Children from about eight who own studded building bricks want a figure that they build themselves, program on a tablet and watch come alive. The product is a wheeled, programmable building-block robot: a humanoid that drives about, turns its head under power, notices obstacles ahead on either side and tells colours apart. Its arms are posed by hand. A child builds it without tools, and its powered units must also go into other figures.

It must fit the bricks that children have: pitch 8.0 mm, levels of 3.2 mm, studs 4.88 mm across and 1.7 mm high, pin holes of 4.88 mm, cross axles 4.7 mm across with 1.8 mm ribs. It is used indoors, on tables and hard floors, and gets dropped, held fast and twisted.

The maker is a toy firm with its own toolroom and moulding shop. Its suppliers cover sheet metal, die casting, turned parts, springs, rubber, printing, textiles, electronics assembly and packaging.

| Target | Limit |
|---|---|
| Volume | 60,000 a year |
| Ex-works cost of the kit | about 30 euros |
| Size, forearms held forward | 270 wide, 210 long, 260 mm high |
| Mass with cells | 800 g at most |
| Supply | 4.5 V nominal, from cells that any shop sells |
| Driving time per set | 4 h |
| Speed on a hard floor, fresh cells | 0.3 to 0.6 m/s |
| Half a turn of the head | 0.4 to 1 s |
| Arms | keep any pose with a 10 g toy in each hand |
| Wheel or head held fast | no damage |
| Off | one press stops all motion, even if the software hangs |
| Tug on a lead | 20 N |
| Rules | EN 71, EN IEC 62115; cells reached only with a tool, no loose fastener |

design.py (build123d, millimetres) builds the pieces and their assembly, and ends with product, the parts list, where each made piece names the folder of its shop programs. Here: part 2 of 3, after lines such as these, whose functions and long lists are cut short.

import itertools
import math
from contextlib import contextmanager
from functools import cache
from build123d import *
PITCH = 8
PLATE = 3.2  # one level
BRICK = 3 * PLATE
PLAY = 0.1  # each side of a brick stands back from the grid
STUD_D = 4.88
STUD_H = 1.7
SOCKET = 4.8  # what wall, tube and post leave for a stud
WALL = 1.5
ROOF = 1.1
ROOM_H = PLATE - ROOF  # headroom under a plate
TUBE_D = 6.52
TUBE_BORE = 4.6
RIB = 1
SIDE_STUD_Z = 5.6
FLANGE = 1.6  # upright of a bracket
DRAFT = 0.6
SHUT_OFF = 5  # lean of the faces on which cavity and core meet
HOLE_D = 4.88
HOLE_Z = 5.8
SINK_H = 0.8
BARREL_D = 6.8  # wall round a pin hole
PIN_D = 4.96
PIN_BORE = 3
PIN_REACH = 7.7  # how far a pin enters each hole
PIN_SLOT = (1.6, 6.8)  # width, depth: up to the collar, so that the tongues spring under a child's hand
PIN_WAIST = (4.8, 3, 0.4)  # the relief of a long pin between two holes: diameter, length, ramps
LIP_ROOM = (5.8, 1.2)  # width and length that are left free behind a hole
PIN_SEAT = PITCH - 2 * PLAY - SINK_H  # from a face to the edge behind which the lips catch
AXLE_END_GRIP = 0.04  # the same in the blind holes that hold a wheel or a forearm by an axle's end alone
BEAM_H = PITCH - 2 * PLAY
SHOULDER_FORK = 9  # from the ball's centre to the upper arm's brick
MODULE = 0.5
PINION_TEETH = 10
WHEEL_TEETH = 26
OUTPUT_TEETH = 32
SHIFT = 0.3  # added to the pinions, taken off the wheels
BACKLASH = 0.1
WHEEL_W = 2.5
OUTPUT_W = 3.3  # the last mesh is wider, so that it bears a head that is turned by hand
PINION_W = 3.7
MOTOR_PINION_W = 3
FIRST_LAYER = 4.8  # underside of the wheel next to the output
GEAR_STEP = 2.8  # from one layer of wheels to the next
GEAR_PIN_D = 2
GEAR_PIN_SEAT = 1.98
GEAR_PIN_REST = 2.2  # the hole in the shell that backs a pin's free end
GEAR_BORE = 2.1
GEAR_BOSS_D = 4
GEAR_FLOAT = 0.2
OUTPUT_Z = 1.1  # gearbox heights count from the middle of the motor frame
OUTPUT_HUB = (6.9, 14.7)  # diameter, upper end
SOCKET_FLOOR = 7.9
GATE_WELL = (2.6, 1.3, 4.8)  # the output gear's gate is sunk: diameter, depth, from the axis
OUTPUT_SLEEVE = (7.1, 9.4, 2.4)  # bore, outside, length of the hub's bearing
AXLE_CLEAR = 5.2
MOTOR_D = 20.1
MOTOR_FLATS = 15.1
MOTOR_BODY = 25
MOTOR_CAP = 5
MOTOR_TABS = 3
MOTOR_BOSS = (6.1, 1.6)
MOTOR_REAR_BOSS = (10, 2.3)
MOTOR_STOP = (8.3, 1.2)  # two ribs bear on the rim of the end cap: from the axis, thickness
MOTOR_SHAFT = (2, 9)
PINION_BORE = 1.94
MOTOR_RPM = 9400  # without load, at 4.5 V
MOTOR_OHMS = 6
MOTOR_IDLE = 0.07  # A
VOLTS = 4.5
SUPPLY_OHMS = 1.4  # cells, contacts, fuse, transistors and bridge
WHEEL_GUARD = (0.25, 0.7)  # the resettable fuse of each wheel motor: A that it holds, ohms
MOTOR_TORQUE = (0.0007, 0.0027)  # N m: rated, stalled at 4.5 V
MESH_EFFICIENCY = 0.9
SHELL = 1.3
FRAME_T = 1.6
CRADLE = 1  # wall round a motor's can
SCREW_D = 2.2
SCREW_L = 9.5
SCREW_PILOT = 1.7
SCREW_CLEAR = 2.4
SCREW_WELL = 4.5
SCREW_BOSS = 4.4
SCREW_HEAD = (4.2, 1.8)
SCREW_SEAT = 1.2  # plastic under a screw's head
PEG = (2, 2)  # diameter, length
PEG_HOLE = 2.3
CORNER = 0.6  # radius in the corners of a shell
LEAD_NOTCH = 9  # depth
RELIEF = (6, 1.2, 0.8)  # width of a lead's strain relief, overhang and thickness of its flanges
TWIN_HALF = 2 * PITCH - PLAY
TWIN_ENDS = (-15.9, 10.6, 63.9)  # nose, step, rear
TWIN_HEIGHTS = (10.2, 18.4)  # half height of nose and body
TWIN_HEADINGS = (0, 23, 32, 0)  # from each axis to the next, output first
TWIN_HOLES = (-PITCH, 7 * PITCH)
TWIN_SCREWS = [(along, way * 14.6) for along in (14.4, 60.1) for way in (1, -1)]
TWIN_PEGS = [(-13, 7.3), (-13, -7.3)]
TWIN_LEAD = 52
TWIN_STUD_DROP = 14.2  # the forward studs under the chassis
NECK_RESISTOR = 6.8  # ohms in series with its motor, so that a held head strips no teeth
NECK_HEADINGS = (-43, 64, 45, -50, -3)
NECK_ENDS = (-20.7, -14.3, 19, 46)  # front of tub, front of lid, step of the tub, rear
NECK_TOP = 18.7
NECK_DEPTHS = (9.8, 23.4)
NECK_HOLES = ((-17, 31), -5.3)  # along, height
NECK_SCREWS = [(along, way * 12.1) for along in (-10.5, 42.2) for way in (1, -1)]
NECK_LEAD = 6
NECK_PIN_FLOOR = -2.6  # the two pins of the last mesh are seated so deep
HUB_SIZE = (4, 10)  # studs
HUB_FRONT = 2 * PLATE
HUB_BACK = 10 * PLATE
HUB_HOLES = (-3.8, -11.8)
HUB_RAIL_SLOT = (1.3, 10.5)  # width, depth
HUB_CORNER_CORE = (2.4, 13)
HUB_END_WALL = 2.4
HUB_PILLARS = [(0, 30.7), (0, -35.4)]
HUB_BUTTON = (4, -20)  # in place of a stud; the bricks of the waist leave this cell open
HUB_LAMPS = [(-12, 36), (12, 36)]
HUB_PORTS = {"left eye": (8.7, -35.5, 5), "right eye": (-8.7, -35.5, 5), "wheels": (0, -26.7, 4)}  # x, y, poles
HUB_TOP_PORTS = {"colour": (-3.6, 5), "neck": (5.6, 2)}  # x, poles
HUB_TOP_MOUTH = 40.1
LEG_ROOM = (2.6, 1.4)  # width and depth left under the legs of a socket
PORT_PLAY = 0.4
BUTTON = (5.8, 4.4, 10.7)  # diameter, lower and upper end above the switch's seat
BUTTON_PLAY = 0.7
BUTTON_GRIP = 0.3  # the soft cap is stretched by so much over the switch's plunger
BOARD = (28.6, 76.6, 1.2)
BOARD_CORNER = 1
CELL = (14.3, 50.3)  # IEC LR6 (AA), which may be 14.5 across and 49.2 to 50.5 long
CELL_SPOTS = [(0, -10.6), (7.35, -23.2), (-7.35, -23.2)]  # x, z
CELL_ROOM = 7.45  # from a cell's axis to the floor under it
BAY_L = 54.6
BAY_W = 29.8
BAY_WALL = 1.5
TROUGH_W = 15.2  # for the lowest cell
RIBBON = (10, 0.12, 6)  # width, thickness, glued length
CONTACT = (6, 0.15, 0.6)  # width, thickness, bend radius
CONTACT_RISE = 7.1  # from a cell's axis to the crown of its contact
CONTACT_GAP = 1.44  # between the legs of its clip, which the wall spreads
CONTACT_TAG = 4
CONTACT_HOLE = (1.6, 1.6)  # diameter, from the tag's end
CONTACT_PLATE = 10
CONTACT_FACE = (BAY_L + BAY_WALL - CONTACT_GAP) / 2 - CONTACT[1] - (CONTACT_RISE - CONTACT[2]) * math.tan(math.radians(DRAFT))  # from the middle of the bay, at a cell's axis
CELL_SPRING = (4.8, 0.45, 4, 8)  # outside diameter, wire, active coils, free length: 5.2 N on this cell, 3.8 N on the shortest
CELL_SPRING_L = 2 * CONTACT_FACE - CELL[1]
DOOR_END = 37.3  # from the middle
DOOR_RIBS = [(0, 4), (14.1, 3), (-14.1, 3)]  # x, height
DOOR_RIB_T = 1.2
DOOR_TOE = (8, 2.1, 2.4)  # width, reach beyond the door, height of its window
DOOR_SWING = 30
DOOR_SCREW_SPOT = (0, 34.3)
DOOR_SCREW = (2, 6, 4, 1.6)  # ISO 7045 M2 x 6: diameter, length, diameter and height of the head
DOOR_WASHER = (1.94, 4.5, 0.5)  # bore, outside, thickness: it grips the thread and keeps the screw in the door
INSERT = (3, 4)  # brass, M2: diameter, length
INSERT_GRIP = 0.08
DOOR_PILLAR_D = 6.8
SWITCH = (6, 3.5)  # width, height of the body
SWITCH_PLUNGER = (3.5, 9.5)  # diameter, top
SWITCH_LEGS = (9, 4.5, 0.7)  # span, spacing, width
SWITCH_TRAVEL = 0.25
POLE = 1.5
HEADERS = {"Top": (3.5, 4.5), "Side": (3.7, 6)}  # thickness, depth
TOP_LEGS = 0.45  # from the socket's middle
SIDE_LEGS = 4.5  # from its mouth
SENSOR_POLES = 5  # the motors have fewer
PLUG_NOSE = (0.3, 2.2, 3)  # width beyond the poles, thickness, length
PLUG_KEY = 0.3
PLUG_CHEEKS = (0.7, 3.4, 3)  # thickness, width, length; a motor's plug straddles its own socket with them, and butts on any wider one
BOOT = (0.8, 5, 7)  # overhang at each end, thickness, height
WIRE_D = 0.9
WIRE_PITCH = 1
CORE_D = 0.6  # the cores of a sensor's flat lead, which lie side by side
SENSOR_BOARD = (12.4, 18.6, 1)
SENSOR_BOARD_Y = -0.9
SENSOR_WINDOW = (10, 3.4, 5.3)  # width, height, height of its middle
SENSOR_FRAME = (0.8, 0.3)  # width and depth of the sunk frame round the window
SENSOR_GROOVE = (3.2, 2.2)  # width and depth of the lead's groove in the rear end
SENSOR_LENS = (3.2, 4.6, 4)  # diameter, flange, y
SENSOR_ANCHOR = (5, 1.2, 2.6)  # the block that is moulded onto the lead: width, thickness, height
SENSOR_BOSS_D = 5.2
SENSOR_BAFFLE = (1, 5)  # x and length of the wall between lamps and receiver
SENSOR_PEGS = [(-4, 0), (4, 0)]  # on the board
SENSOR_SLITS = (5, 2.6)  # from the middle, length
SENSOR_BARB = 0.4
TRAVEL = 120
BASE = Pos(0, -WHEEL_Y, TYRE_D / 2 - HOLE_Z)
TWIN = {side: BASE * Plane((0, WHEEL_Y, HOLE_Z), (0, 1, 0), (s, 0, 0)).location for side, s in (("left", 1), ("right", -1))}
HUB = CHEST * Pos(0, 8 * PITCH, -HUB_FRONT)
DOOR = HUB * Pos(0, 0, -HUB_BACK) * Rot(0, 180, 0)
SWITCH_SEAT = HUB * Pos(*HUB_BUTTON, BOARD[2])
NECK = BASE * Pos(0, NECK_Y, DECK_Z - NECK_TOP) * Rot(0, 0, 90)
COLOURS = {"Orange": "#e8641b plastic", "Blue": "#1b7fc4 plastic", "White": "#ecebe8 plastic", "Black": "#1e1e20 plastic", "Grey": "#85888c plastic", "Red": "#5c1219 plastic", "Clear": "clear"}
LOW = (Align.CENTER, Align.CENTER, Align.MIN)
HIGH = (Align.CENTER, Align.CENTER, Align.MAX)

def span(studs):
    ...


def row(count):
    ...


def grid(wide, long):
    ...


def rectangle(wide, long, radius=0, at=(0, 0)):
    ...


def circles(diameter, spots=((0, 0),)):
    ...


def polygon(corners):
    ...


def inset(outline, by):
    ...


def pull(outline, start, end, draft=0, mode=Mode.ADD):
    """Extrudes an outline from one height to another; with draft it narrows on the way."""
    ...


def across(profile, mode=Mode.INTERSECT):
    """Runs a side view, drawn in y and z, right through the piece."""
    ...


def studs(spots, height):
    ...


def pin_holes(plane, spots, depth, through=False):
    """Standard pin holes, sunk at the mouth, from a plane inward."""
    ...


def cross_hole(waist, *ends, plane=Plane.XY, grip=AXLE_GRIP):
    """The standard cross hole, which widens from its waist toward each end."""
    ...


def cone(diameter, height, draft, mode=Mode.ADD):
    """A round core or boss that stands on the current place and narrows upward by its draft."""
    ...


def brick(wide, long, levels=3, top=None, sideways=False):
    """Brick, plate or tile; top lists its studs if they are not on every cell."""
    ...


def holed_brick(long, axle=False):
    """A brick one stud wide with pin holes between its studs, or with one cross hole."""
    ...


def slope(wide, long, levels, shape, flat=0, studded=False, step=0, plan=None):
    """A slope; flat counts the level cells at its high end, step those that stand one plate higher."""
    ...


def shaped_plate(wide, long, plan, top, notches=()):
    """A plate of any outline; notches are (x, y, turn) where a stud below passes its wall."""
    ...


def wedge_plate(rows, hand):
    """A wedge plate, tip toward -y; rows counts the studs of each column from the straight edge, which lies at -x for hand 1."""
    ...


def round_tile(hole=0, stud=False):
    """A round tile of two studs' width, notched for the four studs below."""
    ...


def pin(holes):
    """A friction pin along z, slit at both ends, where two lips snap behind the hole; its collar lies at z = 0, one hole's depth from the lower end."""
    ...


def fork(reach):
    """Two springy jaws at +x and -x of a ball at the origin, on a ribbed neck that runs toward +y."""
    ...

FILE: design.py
def make_gear_pin_10():
    return gear_pin(10)


def make_gear_pin_14():
    return gear_pin(14)


def make_gear_pin_16():
    return gear_pin(16)


def make_gear_pin_26():
    return gear_pin(26)


def make_holed_brick_1x1():
    return holed_brick(1)


def make_holed_brick_1x2():
    return holed_brick(2)


def make_holed_brick_1x4():
    return holed_brick(4)


def make_holed_brick_1x6():
    return holed_brick(6)


def make_holed_brick_1x8():
    return holed_brick(8)


def make_jumper_plate_1x2():
    return brick(1, 2, 1, top=[(0, 0)])


def make_long_pin():
    """Its middle is slit to spring like its ends, and the closed ring between the two slits passes a hole freely."""
    waist, long, ramp = PIN_WAIST
    flank = [(waist / 2, long / 2), (PIN_D / 2, long / 2 + ramp), (PITCH / 2, long / 2 + ramp)]
    with BuildPart() as piece:
        add(pin(3))
        with Locations((0, 0, PITCH / 2)):
            Box(PIN_SLOT[0], PITCH, BEAM_H - 2 * SINK_H, mode=Mode.SUBTRACT)
        revolve(Plane.XZ * polygon([(r, PITCH + way * z) for way in (1, -1) for r, z in flank[::way]]), mode=Mode.SUBTRACT)
    return piece.part


def make_pin():
    return pin(2)


def make_plate_1x1():
    return brick(1, 1, 1)


def make_plate_1x2():
    return brick(1, 2, 1)


def make_plate_1x3():
    return brick(1, 3, 1)


def make_plate_1x4():
    return brick(1, 4, 1)


def make_plate_1x6():
    return brick(1, 6, 1)


def make_plate_1x8():
    return brick(1, 8, 1)


def make_plate_1x10():
    return brick(1, 10, 1)


def make_plate_1x12():
    return brick(1, 12, 1)


def make_plate_2x2():
    return brick(2, 2, 1)


def make_plate_2x3():
    return brick(2, 3, 1)


def make_plate_2x4():
    return brick(2, 4, 1)


def make_plate_2x6():
    return brick(2, 6, 1)


def make_plate_2x8():
    return brick(2, 8, 1)


def make_plate_4x4():
    return brick(4, 4, 1)


def make_plate_4x6():
    return brick(4, 6, 1)


def make_plate_6x6():
    return brick(6, 6, 1)


def make_plug_2():
    return plug(2)


def make_plug_4():
    return plug(4)


def make_plug_5():
    return plug(5)


def make_round_jumper_2x2():
    return round_tile(PIN_BORE, stud=True)


def make_round_brick_2x2():
    """The mount of an ear: a drum with one stud, notched for the four studs below."""
    with BuildPart() as piece:
        pull(circles(span(2)), 0, ROOM_H)
        pull(circles(span(2)), ROOM_H, BRICK, DRAFT)
        pull(circles(span(2) - 2 * WALL), 0, ROOM_H, mode=Mode.SUBTRACT)
        pull(circles(span(2) - 2 * WALL - PLAY), ROOM_H, BRICK - ROOF, DRAFT, Mode.SUBTRACT)
        with PolarLocations(0, 2, 45, 180):
            Box(2 * PITCH, SOCKET, ROOM_H, align=LOW, mode=Mode.SUBTRACT)
        cone(TUBE_D, BRICK - ROOF, -DRAFT)
        cone(TUBE_BORE, BRICK - ROOF, DRAFT, Mode.SUBTRACT)
        studs([(0, 0)], BRICK)
    return piece.part


def make_round_tile_2x2():
    return round_tile(SOCKET - 2 * PLAY)


def make_shoulder_fork():
    return fork(SHOULDER_FORK)


def make_side_header_2():
    return header("Side", 2)


def make_side_header_5():
    return header("Side", 5)


def make_side_stud_brick_1x1():
    return brick(1, 1, sideways=True)


def make_side_stud_brick_2x1():
    return brick(2, 1, sideways=True)


def make_side_stud_brick_4x1():
    return brick(4, 1, sideways=True)


def make_slope_1x3():
    return slope(1, 3, 3, "straight", flat=1, studded=True)


def make_smooth_slope_1x2():
    return slope(1, 2, 3, "straight", flat=1)


def make_strain_relief_2():
    return strain_relief(2)


def make_strain_relief_4():
    return strain_relief(4)


def make_tapered_plate_6x2():
    half = [(span(6) / 2, span(2) / 2), (span(4) / 2, -span(2) / 2)]
    return shaped_plate(4, 2, polygon(half + [(-x, y) for x, y in half[::-1]]), grid(4, 2))


def make_tall_curved_slope_2x2():
    return slope(2, 2, 3, "curved")


def make_tile_1x1():
    return brick(1, 1, 1, top=[])


def make_tile_1x2():
    return brick(1, 2, 1, top=[])


def make_tile_1x6():
    return brick(1, 6, 1, top=[])


def make_tile_2x4():
    return brick(2, 4, 1, top=[])


def make_top_header_4():
    return header("Top", 4)


def make_top_header_5():
    return header("Top", 5)


def make_wedge_plate_2x4():
    return wedge_plate((4, 0), -1)


def make_wedge_plate_4x4():
    """Half a square: its full rows of studs lie at +x and +y, and its slanted edge is notched."""
    edge, end = span(4) / 2, span(4) / 2 - span(1)
    plan = polygon([(edge, edge), (-edge, edge), (-edge, end), (end, -edge), (edge, -edge)])
    return shaped_plate(4, 4, plan, [(x, y) for x, y in grid(4, 4) if x + y >= 0], [(x, y, 45) for x, y in grid(4, 4) if x + y == -PITCH])


def make_wedge_plate_3x8_left():
    return wedge_plate((8, 5, 2), 1)


def make_wedge_plate_3x8_right():
    return wedge_plate((8, 5, 2), -1)


def teeth(count, shift, module=MODULE):
    """Outline of a 20 degree involute spur gear with a tooth on +x."""
    pitch, pressure = module * count / 2, math.radians(20)
    base, root, tip = pitch * math.cos(pressure), pitch + module * (shift - 1.25), pitch + module * (shift + 0.9)
    involute = lambda angle: math.tan(angle) - angle
    thick = module * (math.pi / 2 + 2 * shift * math.tan(pressure)) - BACKLASH / 2
    half = lambda r: thick / (2 * pitch) + involute(pressure) - involute(math.acos(min(base / r, 1)))
    spot = lambda r, angle: (r * math.cos(angle), r * math.sin(angle))
    flank = [root, max(pitch - module / 4, (root + tip) / 2), tip]
    with BuildSketch() as outline:
        with BuildLine():
            for k in range(count):
                middle, following = 2 * math.pi * k / count, 2 * math.pi * (k + 1) / count
                for way in (-1, 1):
                    ThreePointArc(*[spot(r, middle + way * half(r)) for r in flank])
                Line(spot(tip, middle - half(tip)), spot(tip, middle + half(tip)))
                Line(spot(root, middle + half(root)), spot(root, following - half(root)))
        make_face()
    return outline.sketch


def make_motor_pinion():
    with BuildPart() as piece:
        pull(teeth(PINION_TEETH, SHIFT), 0, MOTOR_PINION_W)
        pull(circles(PINION_BORE), 0, MOTOR_PINION_W, mode=Mode.SUBTRACT)
    return piece.part


def make_cluster_gear():
    with BuildPart() as piece:
        pull(teeth(WHEEL_TEETH, -SHIFT), 0, WHEEL_W)
        pull(teeth(PINION_TEETH, SHIFT), 0, -PINION_W)
        pull(circles(GEAR_BORE), -PINION_W, WHEEL_W, mode=Mode.SUBTRACT)
    return piece.part


def make_output_gear():
    hub, top = OUTPUT_HUB[0], OUTPUT_HUB[1] - OUTPUT_Z
    with BuildPart() as piece:
        pull(teeth(OUTPUT_TEETH, -SHIFT), 0, OUTPUT_W)
        pull(circles(hub + PLAY), OUTPUT_W, top, DRAFT)
        cross_hole(SOCKET_FLOOR - OUTPUT_Z, top, grip=AXLE_END_GRIP)
        pull(circles(GEAR_BORE), 0, SOCKET_FLOOR - OUTPUT_Z - WALL, mode=Mode.SUBTRACT)
        pull(circles(GATE_WELL[0], [(GATE_WELL[2], 0)]), 0, GATE_WELL[1], SHUT_OFF, Mode.SUBTRACT)
    return piece.part


def can(more=0):
    """Section of the motor's can, its flats toward +y and -y."""
    with BuildSketch() as section:
        Circle(MOTOR_D / 2 + more)
        Rectangle(2 * MOTOR_D, MOTOR_FLATS + 2 * more, mode=Mode.INTERSECT)
    return section.sketch


def make_motor():
    with BuildPart() as piece:
        pull(can(), 0, MOTOR_CAP - MOTOR_BODY)
        fillet(piece.edges().group_by(Axis.Z)[-1], 0.9)
        pull(can(-0.5), MOTOR_CAP - MOTOR_BODY, -MOTOR_BODY)
        pull(circles(MOTOR_BOSS[0]), 0, MOTOR_BOSS[1])
        pull(circles(MOTOR_REAR_BOSS[0]), -MOTOR_BODY, -MOTOR_BODY - MOTOR_REAR_BOSS[1])
        pull(circles(MOTOR_SHAFT[0] + 0.04), MOTOR_BOSS[1], -MOTOR_BOSS[1] - 1, mode=Mode.SUBTRACT)
        with Locations((MOTOR_D / 3, 0, -MOTOR_BODY), (-MOTOR_D / 3, 0, -MOTOR_BODY)):
            Box(0.4, 2, MOTOR_TABS, align=HIGH)
    return piece.part


def make_motor_shaft():
    with BuildPart() as piece:
        pull(circles(MOTOR_SHAFT[0]), PLAY - MOTOR_BOSS[1] - 1, MOTOR_SHAFT[1])
        chamfer(piece.edges().group_by(Axis.Z)[-1], 0.2)
    return piece.part


def gear_pin(long):
    with BuildPart() as piece:
        pull(circles(GEAR_PIN_D), 0, long)
        chamfer(piece.edges().filter_by(GeomType.CIRCLE), 0.2)
    return piece.part


def make_screw():
    """Pan-head screw for plastics; the shank points to -z."""
    with BuildPart() as piece:
        pull(circles(SCREW_HEAD[0]), 0, SCREW_HEAD[1])
        fillet(piece.edges().group_by(Axis.Z)[-1], 0.8)
        pull(circles(SCREW_D), 0, 1.8 - SCREW_L)
        with Locations((0, 0, 1.8 - SCREW_L)):
            Cone(0.2, SCREW_D / 2, 1.8, align=HIGH)
        with PolarLocations(0, 2, 0, 180):
            with Locations((0, 0, SCREW_HEAD[1])):
                Box(2.2, 0.5, 1, align=HIGH, mode=Mode.SUBTRACT)
    return piece.part


def make_cell():
    with BuildPart() as piece:
        pull(circles(CELL[0]), 0, CELL[1] - 1.2)
        chamfer(piece.edges().filter_by(GeomType.CIRCLE), 0.4)
        pull(circles(5.1), 0, CELL[1])
    return piece.part


def train(headings):
    """The axes of a gear train, from the output to the motor."""
    axes = [Vector(0, 0)]
    for k, heading in enumerate(headings):
        distance = MODULE * (PINION_TEETH + (WHEEL_TEETH if k else OUTPUT_TEETH)) / 2
        axes.append(axes[-1] + Vector(distance, 0).rotate(Axis.Z, heading))
    return [(axis.X, axis.Y) for axis in axes]


def layer(k):
    """Height of the underside of the k-th wheel, counted from the output."""
    return FIRST_LAYER + (k - 1) * GEAR_STEP if k else OUTPUT_Z


def motor_face(headings):
    return layer(len(headings) - 1) + WHEEL_W - MOTOR_SHAFT[1] - 0.3


def pin_seat(headings, k):
    """Lower end and length of the steel pin under the k-th gear."""
    if k == len(headings) - 1:
        return motor_face(headings) + CRADLE - PLAY, 10
    if headings == NECK_HEADINGS and k < 2:
        return NECK_PIN_FLOOR, 16 if k else 8
    return (-0.6 if k < 3 else 2), 14


def frame_side(headings, capped):
    """One side of a motor frame: the cup for the can and a boss for each gear; the seats of the capped pins are closed behind the web."""
    axes, face = train(headings), motor_face(headings)
    floors = [pin_seat(headings, k)[0] for k in range(len(headings))]
    floors = [floor if floor > 0 else min(floor, -FRAME_T / 2) for floor in floors]
    with BuildPart() as side:
        pull(Pos(axes[-1]) * can(PLAY + CRADLE), 0, face + FRAME_T - GEAR_FLOAT, DRAFT)
        pull(circles(GEAR_BOSS_D), 0, OUTPUT_Z - GEAR_FLOAT)
        for k, axis in enumerate(axes[1:-1], 1):
            pull(circles(GEAR_BOSS_D, [axis]), 0, layer(k) - PINION_W - GEAR_FLOAT, DRAFT)
        for k in capped:
            pull(circles(GEAR_BOSS_D, [axes[k]]), 0, floors[k] - ROOF, DRAFT)
    with BuildPart() as holes:
        pull(Pos(axes[-1]) * can(PLAY), -FRAME_T / 2, face, DRAFT)
        pull(circles(MOTOR_BOSS[0] + PLAY, axes[-1:]), 0, face + FRAME_T)
        for k, floor in enumerate(floors):
            seat, land = circles(GEAR_PIN_SEAT, [axes[k]]), max(floor, -FRAME_T / 2 - ROOF)
            pull(seat, land, layer(k))
            if floor < land:
                pull(seat, land, floor, DRAFT)
    return side.part, holes.part


def hollow_out(plan, start, end, radius=CORNER):
    """Takes out a room that is open at start, with a radius in its corners and round its floor."""
    with BuildSketch() as rounded:
        add(plan)
        if len(plan.vertices()) > 1:
            fillet(rounded.vertices(), 2 * radius)
    with BuildPart() as room:
        pull(rounded.sketch, start, end, DRAFT)
        fillet(room.edges().group_by(Axis.Z)[-1 if end > start else 0], radius)
    add(room.part, mode=Mode.SUBTRACT)


def case(plan, start, end):
    """An open shell from the rim at start to its closed face at end."""
    pull(plan, start, end, DRAFT)
    hollow_out(inset(plan, SHELL), start, end - math.copysign(SHELL, end - start))


def gear_seats(headings, top):
    """Under the closed face of a gear case: the output's bearing, and a boss for each pin."""
    bore, outside, long = OUTPUT_SLEEVE
    shoulder = OUTPUT_HUB[1] + GEAR_FLOAT
    pull(circles(outside), top - PLAY, shoulder - long, DRAFT)
    pull(circles(bore), shoulder, 0, mode=Mode.SUBTRACT)
    pull(circles(AXLE_CLEAR), 0, top, mode=Mode.SUBTRACT)
    for k, axis in enumerate(train(headings)[1:-1], 1):
        foot = layer(k) + WHEEL_W + GEAR_FLOAT
        pull(circles(GEAR_BOSS_D, [axis]), foot, top - PLAY, -DRAFT)
        pull(circles(GEAR_PIN_REST, [axis]), foot, sum(pin_seat(headings, k)) + PLAY, DRAFT, Mode.SUBTRACT)


def bosses(diameter, spots, rim, face, plan=None):
    """Round bosses from a shell's rim to its closed face; with plan, each is filled into its corner."""
    pull(circles(diameter, spots), rim, face, -DRAFT)
    for spot in spots if plan else ():
        corner = Vector(plan.vertices().sort_by_distance((*spot, 0))[0]) - Vector(spot)
        fill = abs(corner.X) - SHELL / 2
        pull(rectangle(fill, fill, at=(spot[0] + math.copysign(fill / 2, corner.X), spot[1] + math.copysign(fill / 2, corner.Y))), rim, face, -DRAFT)


def screw_wells(spots, rim, face, plan=None):
    """Sunk seats for screws that enter at face and leave at rim."""
    seat = rim + math.copysign(SCREW_SEAT, face - rim)
    bosses(SCREW_WELL + 2 * RIB, spots, rim, face, plan)
    pull(circles(SCREW_WELL, spots), seat, face, -DRAFT, Mode.SUBTRACT)
    pull(circles(SCREW_CLEAR, spots), rim, seat, mode=Mode.SUBTRACT)


def screw_bosses(spots, rim, face, plan):
    """Bosses with pilot holes for screws that enter at rim."""
    bosses(SCREW_BOSS, spots, rim, face, plan)
    pull(circles(SCREW_PILOT + PLAY, spots), rim, face - SHELL, DRAFT, Mode.SUBTRACT)


def motor_stops(x, y, cap, floor):
    """Two ribs that hold a motor in its cup by the rim of its end cap, clear of its rear bearing and its terminals."""
    near, thick = MOTOR_STOP
    long = MOTOR_D / 2 + RIB - near
    for way in (1, -1):
        pull(rectangle(long, thick, at=(x + way * (near + long / 2), y)), cap + math.copysign(PLAY, floor - cap), floor, -DRAFT)


def twin_plan():
    (nose, step, rear), (low, high) = TWIN_ENDS, TWIN_HEIGHTS
    half = [(nose, low), (step, low), (step, high), (rear, high)]
    return polygon(half + [(x, -y) for x, y in half[::-1]])


def twin_shell(hand):
    """Half of the twin motor module: the gears of one wheel, and a cup over the rear of the other wheel's motor."""
    rim, (x, y) = FRAME_T / 2, train(TWIN_HEADINGS)[-1]
    cap = MOTOR_BODY - motor_face(TWIN_HEADINGS)
    cup = cap + MOTOR_TABS + 0.6 + SHELL
    pocket = rectangle(MOTOR_D + 0.4, MOTOR_FLATS + 0.4, 1, (x, -y))
    holes = [(along, 0) for along in TWIN_HOLES]
    with BuildPart() as piece:
        case(twin_plan(), rim, TWIN_HALF)
        pull(rectangle(MOTOR_D + 0.4 + 2 * SHELL, MOTOR_FLATS + 0.4 + 2 * SHELL, 1 + SHELL, (x, -y)), TWIN_HALF, cup, DRAFT)
        pull(pocket, TWIN_HALF - SHELL - PLAY, cup - SHELL, DRAFT, Mode.SUBTRACT)
        motor_stops(x, -y, cap, cup - PLAY)
        pull(circles(BARREL_D, holes), TWIN_HALF - PIN_SEAT, TWIN_HALF, -DRAFT)
        gear_seats(TWIN_HEADINGS, TWIN_HALF)
        pin_holes(Plane.XY.offset(TWIN_HALF), holes, PITCH)
        (screw_wells if hand > 0 else screw_bosses)(TWIN_SCREWS, rim, TWIN_HALF, twin_plan())
        bosses(GEAR_BOSS_D, TWIN_PEGS, rim, TWIN_HALF, twin_plan())
        pull(circles(PEG_HOLE, TWIN_PEGS), rim, TWIN_HALF - SHELL, DRAFT, Mode.SUBTRACT)
        columns = [z for z in row(4) if z > 0]
        on_top = Plane((0, hand * (TWIN_HEIGHTS[0] - ROOF / 2), 0), (1, 0, 0), (0, hand, 0))
        extrude(on_top * circles(STUD_D, [(along - PITCH / 2, -hand * z) for along in row(3) for z in columns]), STUD_H + ROOF / 2)
        in_front = Plane((TWIN_ENDS[1] + ROOF / 2, 0, 0), (0, 0, 1), (-1, 0, 0))
        extrude(in_front * circles(STUD_D, [(z, -hand * TWIN_STUD_DROP) for z in columns]), STUD_H + ROOF / 2)
    return piece.part


def make_twin_shell_left():
    return twin_shell(1)


def make_twin_shell_right():
    return twin_shell(-1)


def make_twin_frame():
    side, holes = frame_side(TWIN_HEADINGS, [2])
    with BuildPart() as piece:
        pull(twin_plan(), -FRAME_T / 2, FRAME_T / 2)
        add([side, Rot(180, 0, 0) * side])
        add([holes, Rot(180, 0, 0) * holes], mode=Mode.SUBTRACT)
        pull(circles(PEG[0], TWIN_PEGS), -FRAME_T / 2 - PEG[1], FRAME_T / 2 + PEG[1])
        pull(circles(SCREW_CLEAR, TWIN_SCREWS), -FRAME_T, FRAME_T, mode=Mode.SUBTRACT)
        pull(rectangle(RELIEF[0], 2 * LEAD_NOTCH, 1, (TWIN_LEAD, TWIN_HEIGHTS[1])), -FRAME_T, FRAME_T, mode=Mode.SUBTRACT)
    return piece.part


def neck_plan(first, last=NECK_ENDS[-1]):
    return rectangle(last - first, span(4), at=((first + last) / 2, 0))


def make_neck_frame():
    side, holes = frame_side(NECK_HEADINGS, [0, 1, 2])
    with BuildPart() as piece:
        pull(neck_plan(NECK_ENDS[0]), -FRAME_T / 2, FRAME_T / 2)
        add(side)
        add(holes, mode=Mode.SUBTRACT)
        pull(circles(SCREW_CLEAR, NECK_SCREWS), -FRAME_T, FRAME_T, mode=Mode.SUBTRACT)
    return piece.part


def make_neck_lid():
    with BuildPart() as piece:
        case(neck_plan(NECK_ENDS[1]), FRAME_T / 2, NECK_TOP)
        gear_seats(NECK_HEADINGS, NECK_TOP)
        screw_bosses(NECK_SCREWS, FRAME_T / 2, NECK_TOP, neck_plan(NECK_ENDS[1]))
    return piece.part


def make_neck_tub():
    (front, recess, step, _), (shallow, deep), (alongs, height) = NECK_ENDS, NECK_DEPTHS, NECK_HOLES
    rim, half = -FRAME_T / 2, span(4) / 2
    cheek = half - PIN_SEAT
    plan = neck_plan(front) - rectangle(2 * (recess - front), 2 * cheek, at=(front, 0))
    with BuildPart() as piece:
        pull(plan, rim, -shallow, DRAFT)
        pull(neck_plan(step), rim, -deep, DRAFT)
        hollow_out(inset(neck_plan(recess), SHELL), rim, SHELL - shallow)
        hollow_out(inset(neck_plan(step), SHELL), rim, SHELL - deep)
        motor_stops(*train(NECK_HEADINGS)[-1], motor_face(NECK_HEADINGS) - MOTOR_BODY, PLAY - deep)
        for along, floor, way in [(along, floor, way) for along, floor in zip(alongs, NECK_DEPTHS) for way in (1, -1)]:
            if floor == deep:
                reach = half - SHELL / 2 - cheek
                pull(rectangle(BARREL_D, reach, at=(along, way * (cheek + reach / 2))), height + BARREL_D / 2, SHELL / 2 - floor, -DRAFT)
                pull(rectangle(SOCKET, SOCKET - RIB, at=(along, way * (cheek + half) / 2)), -deep, height - BARREL_D / 2, DRAFT, Mode.SUBTRACT)
            pin_holes(Plane((0, way * half, 0), (1, 0, 0), (0, way, 0)), [(along, -way * height)], PIN_REACH)
        screw_wells(NECK_SCREWS[:2], rim, -shallow, neck_plan(NECK_ENDS[1]))
        screw_wells(NECK_SCREWS[2:], rim, -deep, neck_plan(step))
        pull(rectangle(FRAME_T, RELIEF[0], at=(NECK_LEAD, 0)), -shallow, rim, mode=Mode.SUBTRACT)
    return piece.part


def hub_plan():
    return rectangle(*map(span, HUB_SIZE))


def hub_rows():
    return row(HUB_SIZE[1] - 1)


def hub_notch(reach=2 * SHELL):
    """The opening of the upper ports, from the inside of the end wall outward; its sides lean, so that the mould shuts off on them."""
    halves = [(x, header_width(poles) / 2 + (BOOT[0] if poles < SENSOR_POLES else 0) + PORT_PLAY / 2) for x, poles in HUB_TOP_PORTS.values()]
    left, right, high = min(x - half for x, half in halves), max(x + half for x, half in halves), HUB_FRONT - SHELL
    lean = high * math.tan(math.radians(SHUT_OFF))
    with BuildPart() as notch:
        extrude(Plane.XZ.offset(1.5 * SHELL - span(HUB_SIZE[1]) / 2) * polygon([(left - lean, 0), (right + lean, 0), (right, high), (left, high)]), -reach)
    return notch.part


def make_hub_front():
    ceiling, (x, y) = HUB_FRONT - SHELL, HUB_PILLARS[1]
    bare = [HUB_BUTTON, *HUB_LAMPS, *HUB_PILLARS, *[port[:2] for port in HUB_PORTS.values()]]
    with BuildPart() as piece:
        pull(hub_plan(), 0, HUB_FRONT, DRAFT)
        pull(inset(hub_plan(), SHELL), 0, ceiling, DRAFT, Mode.SUBTRACT)
        studs([spot for spot in grid(*HUB_SIZE) if all(math.dist(spot, other) > SOCKET for other in bare)], HUB_FRONT)
        pull(rectangle(SCREW_WELL + RIB, PITCH / 2, at=(x, y - PITCH / 4)), BOARD[2], HUB_FRONT, -DRAFT)
        screw_wells(HUB_PILLARS, BOARD[2], HUB_FRONT)
        pull(circles(SOCKET, HUB_LAMPS), ceiling, HUB_FRONT, mode=Mode.SUBTRACT)
        pull(circles(BUTTON[0] + BUTTON_PLAY, [HUB_BUTTON]), ceiling, HUB_FRONT, mode=Mode.SUBTRACT)
        for *spot, poles in HUB_PORTS.values():
            pull(Pos(*spot) * boot(poles, PORT_PLAY), ceiling, HUB_FRONT, mode=Mode.SUBTRACT)
        add(hub_notch(), mode=Mode.SUBTRACT)
    return piece.part


def toe_window():
    """The window for the door's toe in the lower end wall; it is high enough for the toe to swing."""
    wide, _, high = DOOR_TOE
    with BuildPart() as window:
        with Locations((0, (HUB_END_WALL - span(HUB_SIZE[1])) / 2, SHELL - PLAY - HUB_BACK)):
            Box(wide + PORT_PLAY, HUB_END_WALL + 2 * PLAY, high, align=LOW)
    return window.part


def leg_rooms():
    """The pockets in the hub body's seam that take the legs of the sockets."""
    rows = [(x, y - TOP_LEGS, poles) for x, y, poles in HUB_PORTS.values()] + [(x, HUB_TOP_MOUTH - SIDE_LEGS, poles) for x, poles in HUB_TOP_PORTS.values()]
    with BuildPart() as rooms:
        for x, y, poles in rows:
            pull(rectangle(poles * POLE + RIB, LEG_ROOM[0], at=(x, y)), 0, -LEG_ROOM[1])
    return rooms.solids()

def link_room():
    """The channel behind the board, through both end walls of the bay, for the wires that link the cells."""
    with BuildPart() as room:
        pull(rectangle(TROUGH_W - 2 * SHELL, BAY_L + 2 * BAY_WALL + RIB), 0, CELL_SPOTS[0][1] + CELL_ROOM + SHELL)
    return room.part


def door_seat():
    """Height of the pillar's top under the door's screw."""
    return SCREW_HEAD[1] + SCREW_SEAT + DOOR_WASHER[2] - HUB_BACK


def make_hub_body():
    """The battery bay between two rails of pin holes; each end has its pillars and a way for the wires. Slides form the long sides, which need no draft."""
    back, half, outer, trough = SHELL - HUB_BACK, span(HUB_SIZE[0]) / 2, span(HUB_SIZE[1]) / 2, TROUGH_W / 2
    floor, shelf = [z + CELL_ROOM for _, z in CELL_SPOTS[:2]]
    end, inner, narrow = BAY_L / 2 + BAY_WALL, outer - HUB_END_WALL, outer - HUB_BACK * math.tan(math.radians(DRAFT))
    rail, core = HUB_HOLES[1] - BARREL_D / 2, PIN_SEAT - SHELL - RIB
    with BuildPart() as piece:
        pull(hub_plan(), 0, -HUB_BACK)
        across(polygon([(outer, 0), (-outer, 0), (-narrow, -HUB_BACK), (narrow, -HUB_BACK)]))
        pull(rectangle(2 * half, 2 * inner), -HUB_BACK, back, mode=Mode.SUBTRACT)
        pull(rectangle(BAY_W, BAY_L), back, shelf, DRAFT, Mode.SUBTRACT)
        pull(rectangle(2 * trough, BAY_L - RIB / 2), shelf, floor, DRAFT, Mode.SUBTRACT)
        add(link_room(), mode=Mode.SUBTRACT)
        for way in (1, -1):
            middle = (0, way * (end + inner) / 2)
            pull(rectangle(BAY_W, inner - end, at=middle), back, rail, DRAFT, Mode.SUBTRACT)
            pull(rectangle(2 * trough - RIB, inner - end - RIB / 2, at=middle), rail, 0, DRAFT, Mode.SUBTRACT)
            for y, wide, deep in [(y, *HUB_RAIL_SLOT) for y in row(HUB_SIZE[1] - 2)] + [(y * (inner - RIB / 2), *HUB_CORNER_CORE) for y in (1, -1)]:
                pull(rectangle(core, wide, at=(way * (half - SHELL - core / 2), y)), 0, -deep, DRAFT, Mode.SUBTRACT)
            for y in hub_rows():
                more, mouth, foot = (RIB, rail, 0) if abs(y) > end else (4 * PLAY, shelf, -RIB)
                deep = half - PIN_SEAT - trough + more
                pull(rectangle(deep, LIP_ROOM[0], at=(way * (half - PIN_SEAT + PLAY - deep / 2), y)), mouth, foot, DRAFT, Mode.SUBTRACT)
            pin_holes(Plane((way * half, 0, 0), (0, 1, 0), (way, 0, 0)), [(y, way * z) for y in hub_rows() for z in HUB_HOLES], PIN_REACH)
        for x, z in CELL_SPOTS:
            seat, wide = z - CONTACT_RISE + CONTACT[2], CONTACT[0] + (RIB / 2 if x else 2 * RIB)
            pull(rectangle(wide, 2 * (end + RIB), at=(x, 0)), seat, back, -DRAFT, Mode.SUBTRACT)
            if not x:
                pull(rectangle(wide - RIB, BAY_L), seat, seat + CONTACT_PLATE + RIB, DRAFT, Mode.SUBTRACT)
                for way in (1, -1):
                    pull(rectangle(wide - RIB, RIB, at=(0, way * (end + RIB / 2))), seat, seat + CONTACT_TAG + RIB, DRAFT, Mode.SUBTRACT)

        # Pillars of the board, each joined to the nearer wall
        for (x, y), wall in zip(HUB_PILLARS, (end - RIB / 2, -inner - RIB / 2)):
            pull(circles(SCREW_BOSS + 2 * PLAY, [(x, y)]) + rectangle(SCREW_BOSS, abs(wall - y), at=(x, (wall + y) / 2)), 0, -SCREW_L - RIB / 2, DRAFT)
        # Pillar of the door, with the seats of its washer and its insert; it is cored from the seam
        (x, y), top = DOOR_SCREW_SPOT, door_seat()
        brim = top - DOOR_WASHER[2] / 2
        pull(circles(DOOR_PILLAR_D, [(x, y)]) + rectangle(SOCKET, PITCH / 2, at=(x, y + PITCH / 4)), 0, brim, DRAFT)
        pull(circles(DOOR_WASHER[1] + 2 * PLAY, [(x, y)]), brim, top, mode=Mode.SUBTRACT)
        pull(circles(INSERT[0] - INSERT_GRIP, [(x, y)]), top, top + INSERT[1], mode=Mode.SUBTRACT)
        pull(circles(SCREW_CLEAR, [(x, y)]), top, top + DOOR_SCREW[1], mode=Mode.SUBTRACT)
        pull(circles(INSERT[0], [(x, y)]), 0, top + DOOR_SCREW[1] + WALL, DRAFT, Mode.SUBTRACT)
        pull(circles(SCREW_PILOT + PLAY, HUB_PILLARS), 0, RIB - SCREW_L, DRAFT, Mode.SUBTRACT)
        add([toe_window(), *leg_rooms()], mode=Mode.SUBTRACT)
    return piece.part


def make_battery_door():
    """Its outer face lies at z = 0 and looks up; a toe hooks in at its lower end, one screw shuts the upper, and three ribs along the cells keep it from bowing."""
    (wide, reach, _), (x, y) = DOOR_TOE, DOOR_SCREW_SPOT
    with BuildPart() as piece:
        pull(rectangle(span(HUB_SIZE[0]), 2 * DOOR_END), -SHELL, 0)
        pull(rectangle(wide, reach + PLATE, at=(0, (PLATE - reach) / 2 - DOOR_END)), -SHELL, -2 * SHELL)
        for across_at, high in DOOR_RIBS:
            first, last = (RIB - BAY_L / 2, BAY_L / 2 - RIB) if across_at else (PLATE - DOOR_END, y - DOOR_PILLAR_D / 2 - RIB / 2)
            pull(rectangle(DOOR_RIB_T, last - first, at=(across_at, (first + last) / 2)), -SHELL, -SHELL - high, DRAFT)
        pull(rectangle(DOOR_RIB_T, DOOR_PILLAR_D / 2, at=(x, y - DOOR_PILLAR_D / 2)), -SHELL, -SCREW_SEAT - SCREW_HEAD[1], DRAFT)
        screw_wells([(x, y)], -SCREW_SEAT - SCREW_HEAD[1], 0)
        pull(rectangle(4 * PITCH, PITCH, at=(0, DOOR_END + PITCH / 2)), 0, -PITCH, mode=Mode.SUBTRACT)
        studs([(x, y) for x in row(4)[::3] for y in row(HUB_SIZE[1])[1:4]], 0)
    return piece.part


def make_door_screw():
    shank, long, head, high = DOOR_SCREW
    with BuildPart() as piece:
        pull(circles(head), 0, high)
        fillet(piece.edges().group_by(Axis.Z)[-1], 0.8)
        pull(circles(shank), 0, -long)
        with PolarLocations(0, 2, 0, 180):
            with Locations((0, 0, high)):
                Box(2.2, 0.5, 1, align=HIGH, mode=Mode.SUBTRACT)
    return piece.part


def ring(bore, outside, start, end):
    with BuildPart() as piece:
        pull(circles(outside) - circles(bore), start, end)
    return piece.part


def make_retaining_washer():
    return ring(*DOOR_WASHER[:2], 0, DOOR_WASHER[2])


def make_door_insert():
    return ring(DOOR_SCREW[0], INSERT[0], 0, -INSERT[1])


def make_cell_spring():
    outside, wire, *_ = CELL_SPRING
    return ring(outside - 2 * wire, outside, 0, CELL_SPRING_L)


def make_pull_ribbon():
    """Glued to the shelf, it passes under the lowest cell and round one of the upper; its free end lifts the cells out."""
    (wide, thick, glued), (deep, _, upper) = RIBBON, CELL_SPOTS
    shelf, near = upper[1] + CELL_ROOM, CELL_ROOM - thick
    with BuildPart() as piece:
        with BuildSketch(Plane.XZ):
            for radius, mode in ((CELL_ROOM, Mode.ADD), (near, Mode.SUBTRACT)):
                with Locations(deep):
                    Circle(radius, mode=mode)
                    Rectangle(2 * radius, 2 * CELL_ROOM, align=(Align.CENTER, Align.MAX), mode=mode)
            with Locations((0, shelf - thick)):
                Rectangle(BAY_W, BAY_W, align=(Align.CENTER, Align.MAX), mode=Mode.SUBTRACT)
            with Locations((near, shelf)):
                Rectangle(glued, thick, align=(Align.MIN, Align.MAX))
            tail = circles(2 * CELL_ROOM) - circles(2 * near) - rectangle(2 * CELL_ROOM, 3 * CELL_ROOM, at=(CELL_ROOM, CELL_ROOM * 3 / 4))
            add(Pos(upper) * tail)
        extrude(amount=wide / 2, both=True)
    return piece.part


def make_button():
    diameter, foot, top = BUTTON
    with BuildPart() as piece:
        pull(circles(diameter), foot, top, DRAFT)
        fillet(piece.edges().group_by(Axis.Z)[-1], 0.5)
        pull(circles(SWITCH_PLUNGER[0] - BUTTON_GRIP), foot, SWITCH_PLUNGER[1], mode=Mode.SUBTRACT)
    return piece.part


def make_switch():
    (wide, high), (over, apart, leg) = SWITCH, SWITCH_LEGS
    side = wide / 2
    with BuildPart() as piece:
        pull(rectangle(wide, wide), 0, high - 0.4)
        pull(rectangle(wide - 0.3, wide - 0.3), high - 0.4, high)
        pull(circles(0.14 * wide, list(itertools.product((0.38 * wide, -0.38 * wide), repeat=2))), high, high + 0.2)
        pull(circles(SWITCH_PLUNGER[0] + 0.2), high, high - 1.3, mode=Mode.SUBTRACT)
        foot = [(side - 0.3, 1), (side - 0.3, 1.3), (side + 0.7, 1.3), (side + 0.7, 0.3), (over / 2, 0.3), (over / 2, 0), (side + 0.4, 0), (side + 0.4, 1)]
        for way, y in itertools.product((1, -1), (apart / 2, -apart / 2)):
            extrude(Plane.XZ.offset(y) * polygon([(way * u, v) for u, v in foot]), leg / 2, both=True)
    return piece.part


def make_switch_plunger():
    with BuildPart() as piece:
        pull(circles(SWITCH_PLUNGER[0]), SWITCH[1] - 0.8, SWITCH_PLUNGER[1])
        chamfer(piece.edges().group_by(Axis.Z)[-1], 0.15)
    return piece.part


def header_width(poles):
    return (poles + 1) * POLE


def nose(poles, grip=0):
    """Section of a plug's nose; the key lets it in one way round only."""
    wide, thick, _ = PLUG_NOSE
    return rectangle(poles * POLE + wide + grip, thick + grip) + rectangle(RIB, 2 * PLUG_KEY, at=(0, thick / 2))


def boot(poles, play=0):
    """Section of the part of a plug that the fingers hold."""
    return rectangle(header_width(poles) + 2 * BOOT[0] + play, BOOT[1] + play, (RIB + play) / 2)


def header(entry, poles):
    """A board socket whose mouth lies at z = 0 and looks up."""
    thick, deep = HEADERS[entry]
    with BuildPart() as piece:
        pull(rectangle(header_width(poles), thick), 0, -deep)
        pull(nose(poles), 0, -PLUG_NOSE[2], mode=Mode.SUBTRACT)
    return piece.part


def plug(poles):
    """Its lead leaves the boot toward -y."""
    thick, wide, long = PLUG_CHEEKS
    with BuildPart() as piece:
        pull(boot(poles), 0, BOOT[2])
        fillet(piece.edges().group_by(Axis.Z)[-1], 0.4)
        pull(nose(poles, 0.06), 0, -PLUG_NOSE[2])
        for way in (1, -1) if poles < SENSOR_POLES else ():
            pull(rectangle(thick, wide, at=(way * (header_width(poles) / 2 + BOOT[0] - thick / 2), 0)), 0, -long)
    return piece.part


def make_light_guide():
    """A clear stud, caught between the control module's front and the board, on which it stands astride its lamp."""
    with BuildPart() as piece:
        pull(rectangle(HOLE_D, HOLE_D), -SHELL - RIB, -SHELL)
        for way in (1, -1):
            pull(rectangle(RIB, HOLE_D, at=(way * (HOLE_D - RIB) / 2, 0)), -SHELL - RIB, BOARD[2] + 2 * PLAY - HUB_FRONT)
        pull(circles(STUD_D), -SHELL, STUD_H)
    return piece.part


def board(size, holes, diameter):
    with BuildPart() as piece:
        pull(rectangle(*size[:2], BOARD_CORNER), 0, size[2])
        pull(circles(diameter, holes), 0, size[2], mode=Mode.SUBTRACT)
    return piece.part


def make_main_board():
    return board(BOARD, HUB_PILLARS, SCREW_CLEAR)


def make_infrared_board():
    return board(SENSOR_BOARD, SENSOR_PEGS, PEG[0] + 2 * PLAY)


def make_colour_board():
    return board(SENSOR_BOARD, SENSOR_PEGS, PEG[0] + 2 * PLAY)


def slit_spots(x):
    return [(side * x, way * SENSOR_SLITS[0]) for side in (1, -1) for way in (1, -1)]


def make_sensor_base():
    """The floor of a sensor, with the tubes that grip the studs below; four barbs snap into the cover's slits."""
    half, tubes = span(2) / 2 - WALL - PLAY, grid(1, 2)
    barb = [(-half, ROOM_H), (-half - PLAY - SENSOR_BARB, ROOM_H), (-half - PLAY - SENSOR_BARB, ROOM_H + ROOF / 3), (-half, PLATE)]
    with BuildPart() as piece:
        pull(rectangle(2 * half, 2 * half + PITCH), ROOM_H, PLATE)
        pull(circles(TUBE_D, tubes), 0, ROOM_H)
        pull(circles(TUBE_BORE, tubes), 0, ROOM_H, mode=Mode.SUBTRACT)
        pull(Pos(0, SENSOR_BOARD_Y) * circles(PEG[0], SENSOR_PEGS), PLATE, PLATE + SENSOR_BOARD[2] + PEG[1])
        for side, y in slit_spots(1):
            extrude(Plane.XZ.offset(y) * polygon([(side * u, v) for u, v in barb]), SENSOR_SLITS[1] / 2 - 2 * PLAY, both=True)
    return piece.part


def make_sensor_cover():
    """The window looks toward -y; at the other end the lead leaves through a groove, behind whose sides its anchor catches."""
    plan, seat, ceiling, end = rectangle(span(2), span(3)), PLATE + SENSOR_BOARD[2], BRICK - ROOF, span(3) / 2
    (wide, tall, middle), (frame, sunk), (groove, deep), (anchor, thick, high) = SENSOR_WINDOW, SENSOR_FRAME, SENSOR_GROOVE, SENSOR_ANCHOR
    (lens, _, lens_y), (baffle_x, baffle), on_board = SENSOR_LENS, SENSOR_BAFFLE, Pos(0, SENSOR_BOARD_Y)
    with BuildPart() as piece:
        pull(plan, 0, BRICK, DRAFT)
        pull(inset(plan, WALL), 0, ceiling, DRAFT, Mode.SUBTRACT)
        pull(on_board * circles(SENSOR_BOSS_D, SENSOR_PEGS), seat, ceiling, -DRAFT)
        pull(on_board * circles(PEG[0] + 2 * PLAY, SENSOR_PEGS), seat, ceiling, DRAFT, Mode.SUBTRACT)
        for more, depth in ((0, 2 * WALL), (2 * frame, sunk)):
            extrude(Plane.XZ.offset(end) * rectangle(wide + more, tall + more, at=(0, middle)), -depth, mode=Mode.SUBTRACT)
        pull(rectangle(anchor + 2 * SHELL, 2 * thick, at=(0, end - deep)), PLATE, ceiling, -DRAFT)
        pull(rectangle(anchor + 2 * PLAY, 2 * thick, at=(0, end - deep - thick)), PLATE, PLATE + high + PLAY, mode=Mode.SUBTRACT)
        pull(rectangle(groove, 2 * deep, at=(0, end)), 0, BRICK, mode=Mode.SUBTRACT)
        for spot in slit_spots(span(2) / 2):
            pull(rectangle(3 * WALL, SENSOR_SLITS[1], at=spot), ROOM_H - PLAY / 2, PLATE, mode=Mode.SUBTRACT)
        pull(rectangle(RIB, baffle, at=(baffle_x, RIB + baffle / 2 - end)), seat + PLAY, ceiling, -DRAFT)
        pull(circles(lens - PLAY / 2, [(0, lens_y)]), ceiling, BRICK, mode=Mode.SUBTRACT)
        studs(grid(2, 3), BRICK)
    return piece.part


def make_sensor_lens():
    """It is pressed into the cover's roof from within, and stands on the board astride the green lamp."""
    diameter, flange, _ = SENSOR_LENS
    with BuildPart() as piece:
        pull(rectangle(flange, diameter + RIB / 2), -RIB, 0)
        for way in (1, -1):
            pull(rectangle(RIB, WALL, at=(way * (flange - RIB) / 2, 0)), -RIB, PLATE + SENSOR_BOARD[2] + PLAY + ROOF - BRICK, DRAFT)
        pull(circles(diameter), 0, ROOF)
    return piece.part


def make_lead_anchor():
    """A block that is moulded onto a sensor's lead; the lead runs through it along y, level with the board's face."""
    wide, thick, high = SENSOR_ANCHOR
    with BuildPart() as piece:
        pull(rectangle(wide, thick), 0, high)
        extrude(Plane.XZ * rectangle(SENSOR_POLES * CORE_D, CORE_D, at=(0, SENSOR_BOARD[2] + CORE_D / 2)), thick, both=True, mode=Mode.SUBTRACT)
    return piece.part


def strain_relief(wires):
    """A soft plug that is moulded onto a lead and sits in a shell's wall, whose outer face lies at z = 0."""
    wide, over, thick = RELIEF
    with BuildPart() as piece:
        pull(rectangle(wide, FRAME_T), -SHELL, 0)
        for start in (0, -SHELL - thick):
            pull(rectangle(wide, FRAME_T + 2 * over, 0.5), start, start + thick)
        pull(circles(WIRE_D, [(place / PITCH * WIRE_PITCH, 0) for place in row(wires)]), -SHELL - thick, thick, mode=Mode.SUBTRACT)
    return piece.part


def contact_runs():
    """The contact's straight lengths and the bends between them, from the solder tag over the wall to the plate, which lies on the wall's draft."""
    return [CONTACT_TAG, CONTACT_GAP - 2 * CONTACT[2], CONTACT_PLATE], [90, 90 - DRAFT]


def make_cell_contact():
    """A spring clip that sits over the bay's end wall, the inside of its crown at z = 0; its plate faces the cell, toward +y."""
    (wide, thick, radius), (runs, bends) = CONTACT, contact_runs()
    with BuildPart() as piece:
        with BuildSketch(Plane.YZ):
            with BuildLine():
                here, way = Vector(-(CONTACT_GAP + thick) / 2, -radius - CONTACT_TAG), Vector(0, 1)
                for run, bend in zip(runs, [*bends, 0]):
                    here = Line(here, here + way * run) @ 1
                    if bend:
                        arc = JernArc(here, way, radius + thick / 2, -bend)
                        here, way = arc @ 1, arc % 1
            trace(line_width=thick)
        extrude(amount=wide / 2, both=True)
        extrude(Plane.XZ * circles(CONTACT_HOLE[0], [(0, CONTACT_HOLE[1] - radius - CONTACT_TAG)]), BAY_WALL, mode=Mode.SUBTRACT)
    return piece.part


# The building instructions. Places are in studs across and along, and in plates upward; a piece's low end, side studs or flange face its turn.
FRONT, LEFT, BACK, RIGHT = 0, 90, 180, 270
SIDES = {"left": 1, "right": -1}
UP, DOWN, FORWARD, REARWARD = Vector(0, 0, 1), Vector(0, 0, -1), Vector(0, -1, 0), Vector(0, 1, 0)
copies = []  # name, place, body
steps = [[]]
joins = []
building = ["chassis"]


@cache
def shape(piece):
    return globals()["make_" + folder(piece)]()


def kind(name):
    return name.rpartition("-")[0]


def folder(piece):
    colour, _, rest = piece.partition(" ")
    return (rest if colour in COLOURS else piece).lower().replace(" ", "_").replace("-", "_")


def toward(place, local=(0, 0, 1)):
    return (place * Pos(local)).position - place.position


def triple(vector):
    return [round(v, 4) + 0.0 for v in vector]


def put(piece, place, way=None, body=None, into=(), step=True):
    """Adds a copy, which comes along way (its own +z, if none is given) and is pressed into the copies named."""
    name = f"{piece}-{sum(kind(other) == piece for other, *_ in copies) + 1}"
    copies.append((name, place, body or building[-1]))
    joins.extend([name, other, "press"] for other in into)
    if step:
        steps[-1].append({"put": [name], "from": triple(way or toward(place)), "travel": TRAVEL})
    else:
        steps[-1][-1]["put"].append(name)
    return name


def cell(frame, x, y, level, turn=FRONT):
    return frame * Pos(x * PITCH, y * PITCH, level * PLATE) * Rot(0, 0, turn)


def lay(frame, piece, x, y, level, turn=FRONT, under=False):
    """Presses a brick onto the studs below it, or from below into the brick above."""
    put(piece, cell(frame, x, y, level, turn), toward(frame) * (-1 if under else 1))
    return copies[-1][1]


def on_side_studs(place):
    return place * Pos(0, -PITCH / 2, SIDE_STUD_Z) * Rot(90, 0, 0)


def on_flange(place):
    return place * Pos(0, -PITCH / 2 - FLANGE, PLATE - PITCH) * Rot(90, 0, 0)


def outward(frame, side, x=0, y=0, z=0):
    """A frame with its studs toward that side, its y upward and its x backward on the left, forward on the right."""
    return frame * Plane((side * x, y, z), (0, side, 0), (side, 0, 0)).location


@contextmanager
def aside(group, way, body=None):
    """What is laid inside is built on the table first, and comes as one."""
    steps.append([])
    building.append(body or building[-1])
    yield
    building.pop()
    own = steps.pop()
    own[0] = {"put": own[0]["put"]}
    steps[-1] += [{"group": group, "steps": own}, {"put": ["@" + group], "from": triple(way), "travel": TRAVEL}]


def gear_train(drive, frame, headings, output_body, pins, guard):
    """Gears from the output up to the motor's pinion, each turned into mesh with the one before; guard is the resistance in series with the motor."""
    axes, last, turn = train(headings), len(headings), 0
    at = lambda k, z, angle=0: frame * Pos(*axes[k], z) * Rot(0, 0, angle)
    for k, holder in pins.items():
        floor, long = pin_seat(headings, k)
        put(f"Gear pin {long}", at(k, floor), into=[holder])
    gears = [put("Output gear", at(0, OUTPUT_Z), body=output_body)]
    for k, heading in enumerate(headings, 1):
        count = WHEEL_TEETH if k > 1 else OUTPUT_TEETH
        turn = heading + 180 + 180 / PINION_TEETH + (heading - turn) * count / PINION_TEETH
        name = f"{drive} gear {k}" if k < last else f"{drive} rotor"
        if k < last:
            gears.append(put("Cluster gear", at(k, layer(k), turn), body=name))
        else:
            gears.append(put("Motor pinion", at(k, layer(k - 1) - (MOTOR_PINION_W - WHEEL_W) / 2, turn), body=name, into=[motors[drive][1]]))
        joints.append({"name": name, "type": "hinge", "on": "chassis", "moves": name, "at": triple(at(k, layer(k - 1)).position), "axis": triple(toward(frame))})
        couples.append({"follows": name, "drive": f"{drive} gear {k - 1}" if k > 1 else drive, "ratio": -count / PINION_TEETH, "between": gears[:-3:-1]})
    joints.append({"name": drive, "type": "hinge", "on": "chassis", "moves": output_body, "at": triple(frame.position), "axis": triple(toward(frame))})
    ratio = OUTPUT_TEETH / PINION_TEETH * (WHEEL_TEETH / PINION_TEETH) ** (last - 1)
    rated, peak = [torque * ratio * MESH_EFFICIENCY ** last for torque in MOTOR_TORQUE]
    ohms = SUPPLY_OHMS + guard
    peak *= MOTOR_OHMS / (MOTOR_OHMS + ohms)
    drives.append({"joint": drive, "by": motors[drive], "rated": round(rated, 3), "peak": round(peak, 3), "speed": round(6 * MOTOR_RPM / ratio * (1 - ohms * MOTOR_IDLE / VOLTS)), "brake": False})
    outputs[drive] = gears[0]


def motor(drive, frame, headings):
    place = frame * Pos(*train(headings)[-1], motor_face(headings))
    motors[drive] = [put("Motor", place, -toward(frame)), put("Motor shaft", place, body=f"{drive} rotor", step=False)]


def twin_motor_module():
    with aside("twin motor module", UP):
        frame = put("Twin frame", TWIN["left"])
        put("Gear pin 10", TWIN["left"] * Pos(0, 0, -5), into=[frame])
        put("Gear pin 26", TWIN["left"] * Pos(*train(TWIN_HEADINGS)[1], -13), into=[frame])
        for side in SIDES:
            motor(f"{side} wheel", TWIN[side], TWIN_HEADINGS)
        put("Strain relief 4", TWIN["left"] * Pos(TWIN_LEAD, TWIN_HEIGHTS[1]) * Rot(-90, 0, 0))
        for side in SIDES:
            gear_train(f"{side} wheel", TWIN[side], TWIN_HEADINGS, f"{side} wheel", {2: frame, 3: frame}, WHEEL_GUARD[1])
            put(f"Twin shell {side}", TWIN[side])
        for spot in TWIN_SCREWS:
            put("Screw", TWIN["left"] * Pos(*spot, FRAME_T / 2 + SCREW_SEAT))


def neck_motor_module():
    frame = put("Neck frame", NECK)
    motor("neck", NECK, NECK_HEADINGS)
    gear_train("neck", NECK, NECK_HEADINGS, "head", dict.fromkeys(range(len(NECK_HEADINGS)), frame), NECK_RESISTOR)
    put("Neck lid", NECK)
    with aside("neck tub", DOWN):
        tub = put("Neck tub", NECK)
        joins.append([put("Strain relief 2", NECK * Pos(NECK_LEAD, 0, -NECK_DEPTHS[0]) * Rot(180, 0, 90)), tub, "snap"])
    for spot in NECK_SCREWS:
        put("Screw", NECK * Pos(*spot, -FRAME_T / 2 - SCREW_SEAT) * Rot(180, 0, 0))


def socket(port, entry, poles, mouth, board):
    """Solders a header to the main board; its plug comes when the other end of its lead is built in."""
    name = put(f"{entry} header {poles}", mouth, FORWARD)
    joins.append([name, board, "solder"])
    ports[port] = name, mouth, poles


def plug_in(port):
    name, mouth, poles = ports[port]
    put(f"Plug {poles}", mouth, into=[name])


def cell_axes():
    """A frame in the middle of each cell's place, its z toward the plus pole; all springs lie at the lower end, so that the deep cell passes the outer two."""
    return [HUB * Pos(x, 0, z) * Rot(-90, 0, 0) for x, z in CELL_SPOTS]


def control_module():
    body = put("Hub body", HUB)
    put("Door insert", HUB * Pos(*DOOR_SCREW_SPOT, door_seat()) * Rot(0, 180, 0), into=[body])
    for k, ((x, z), axis) in enumerate(zip(CELL_SPOTS, cell_axes()), 1):
        plus, minus = [HUB * Pos(x, 0, z - CONTACT_RISE) * Rot(0, 180, 0) * Rot(0, 0, turn) * Pos(0, -(BAY_L + BAY_WALL) / 2) for turn in (BACK, FRONT)]
        joins.append([put("Cell contact", plus), body, "clamp"])
        with aside(f"minus contact {k}", REARWARD):
            contact = put("Cell contact", minus)
            joins.extend([[contact, body, "clamp"], [put("Cell spring", axis * Pos(0, 0, -CONTACT_FACE)), contact, "solder"]])
    joins.append([put("Pull ribbon", HUB), body, "glue"])
    steps[-1][-1] = {"put": steps[-1][-1]["put"], "in_place": "wound"}
    with aside("main board", FORWARD):
        board = put("Main board", HUB)
        joins.append([put("Switch", SWITCH_SEAT), board, "solder"])
        plunger = put("Switch plunger", SWITCH_SEAT, body="button", step=False)
        put("Button", SWITCH_SEAT, body="button", into=[plunger])
        for port, (x, y, poles) in HUB_PORTS.items():
            socket(port, "Top", poles, HUB * Pos(x, y, BOARD[2] + HEADERS["Top"][1]), board)
        for port, (x, poles) in HUB_TOP_PORTS.items():
            socket(port, "Side", poles, HUB * Pos(x, HUB_TOP_MOUTH, BOARD[2] + HEADERS["Side"][0] / 2) * Rot(-90, 0, 180), board)
    with aside("hub front", FORWARD):
        put("Hub front", HUB)
        for spot in HUB_LAMPS:
            put("Light guide", HUB * Pos(*spot, HUB_FRONT), REARWARD)
    for spot in HUB_PILLARS:
        put("Screw", HUB * Pos(*spot, BOARD[2] + SCREW_SEAT))
    joints.append({"name": "button", "type": "slide", "on": "chassis", "moves": "button", "at": triple(SWITCH_SEAT.position), "axis": triple(REARWARD), "range": [0, SWITCH_TRAVEL]})


def batteries():
    """The cells go into the finished robot; the door slides in under the neck module and swings shut about its toe.

    The screw is driven through the washer once, and from then on stays in the door."""
    for axis in cell_axes():
        put("Cell", axis * Pos(0, 0, CONTACT_FACE - CELL[1]), REARWARD)
    seat = DOOR * Pos(*DOOR_SCREW_SPOT, -SCREW_HEAD[1])
    washer = put("Retaining washer", seat * Pos(0, 0, -SCREW_SEAT - DOOR_WASHER[2]))
    with aside("battery door", UP.rotate(Axis.X, -DOOR_SWING)):
        put("Battery door", DOOR)
        for s in SIDES.values():
            lay(DOOR, "White slope 1x3", 1.5 * s, -2.5, 0, BACK)
    steps[-1][-1]["turn"] = {"at": triple((DOOR * Pos(0, -DOOR_END)).position), "axis": [-1, 0, 0], "angle": DOOR_SWING}
    put("Door screw", seat, into=[washer])


def sensor(port, place, piece):
    """A sensor with its own lead, which is soldered to its board."""
    sensors[port] = place
    with aside(f"{port} sensor", toward(place)):
        base = put("Sensor base", place)
        put(piece, place * Pos(0, SENSOR_BOARD_Y, PLATE))
        put("Lead anchor", place * Pos(0, span(3) / 2 - SENSOR_GROOVE[1] - SENSOR_ANCHOR[1] / 2, PLATE))
        with aside(f"{port} sensor cover", toward(place)):
            cover = put("Sensor cover", place)
            put("Sensor lens", place * Pos(0, SENSOR_LENS[2], BRICK - ROOF), -toward(place), into=[cover])
        joins.append([cover, base, "snap"])


def side_pin(piece, s, x, y, z):
    """A pin whose collar lies x studs from the middle, pushed in from outside."""
    put(piece, outward(BASE, s, x * PITCH, y * PITCH, HOLE_Z + z * PITCH))


def side_beam(piece, s, x, y, z):
    """A beam whose holes run across the robot; it is drawn backward along x and upward along y."""
    put(piece, BASE * Plane((s * x * PITCH, y * PITCH, HOLE_Z + z * PITCH), (0, 1, 0), (1, 0, 0)).location, Vector(s, 0, 0))


def spacers(s, x):
    """Two thin spacers that fill one pitch of the pin behind the mudguard."""
    for way in (-1, 1):
        side_beam("White spacer", s, x + way * BEAM_H / 4 / PITCH, 13, 4)
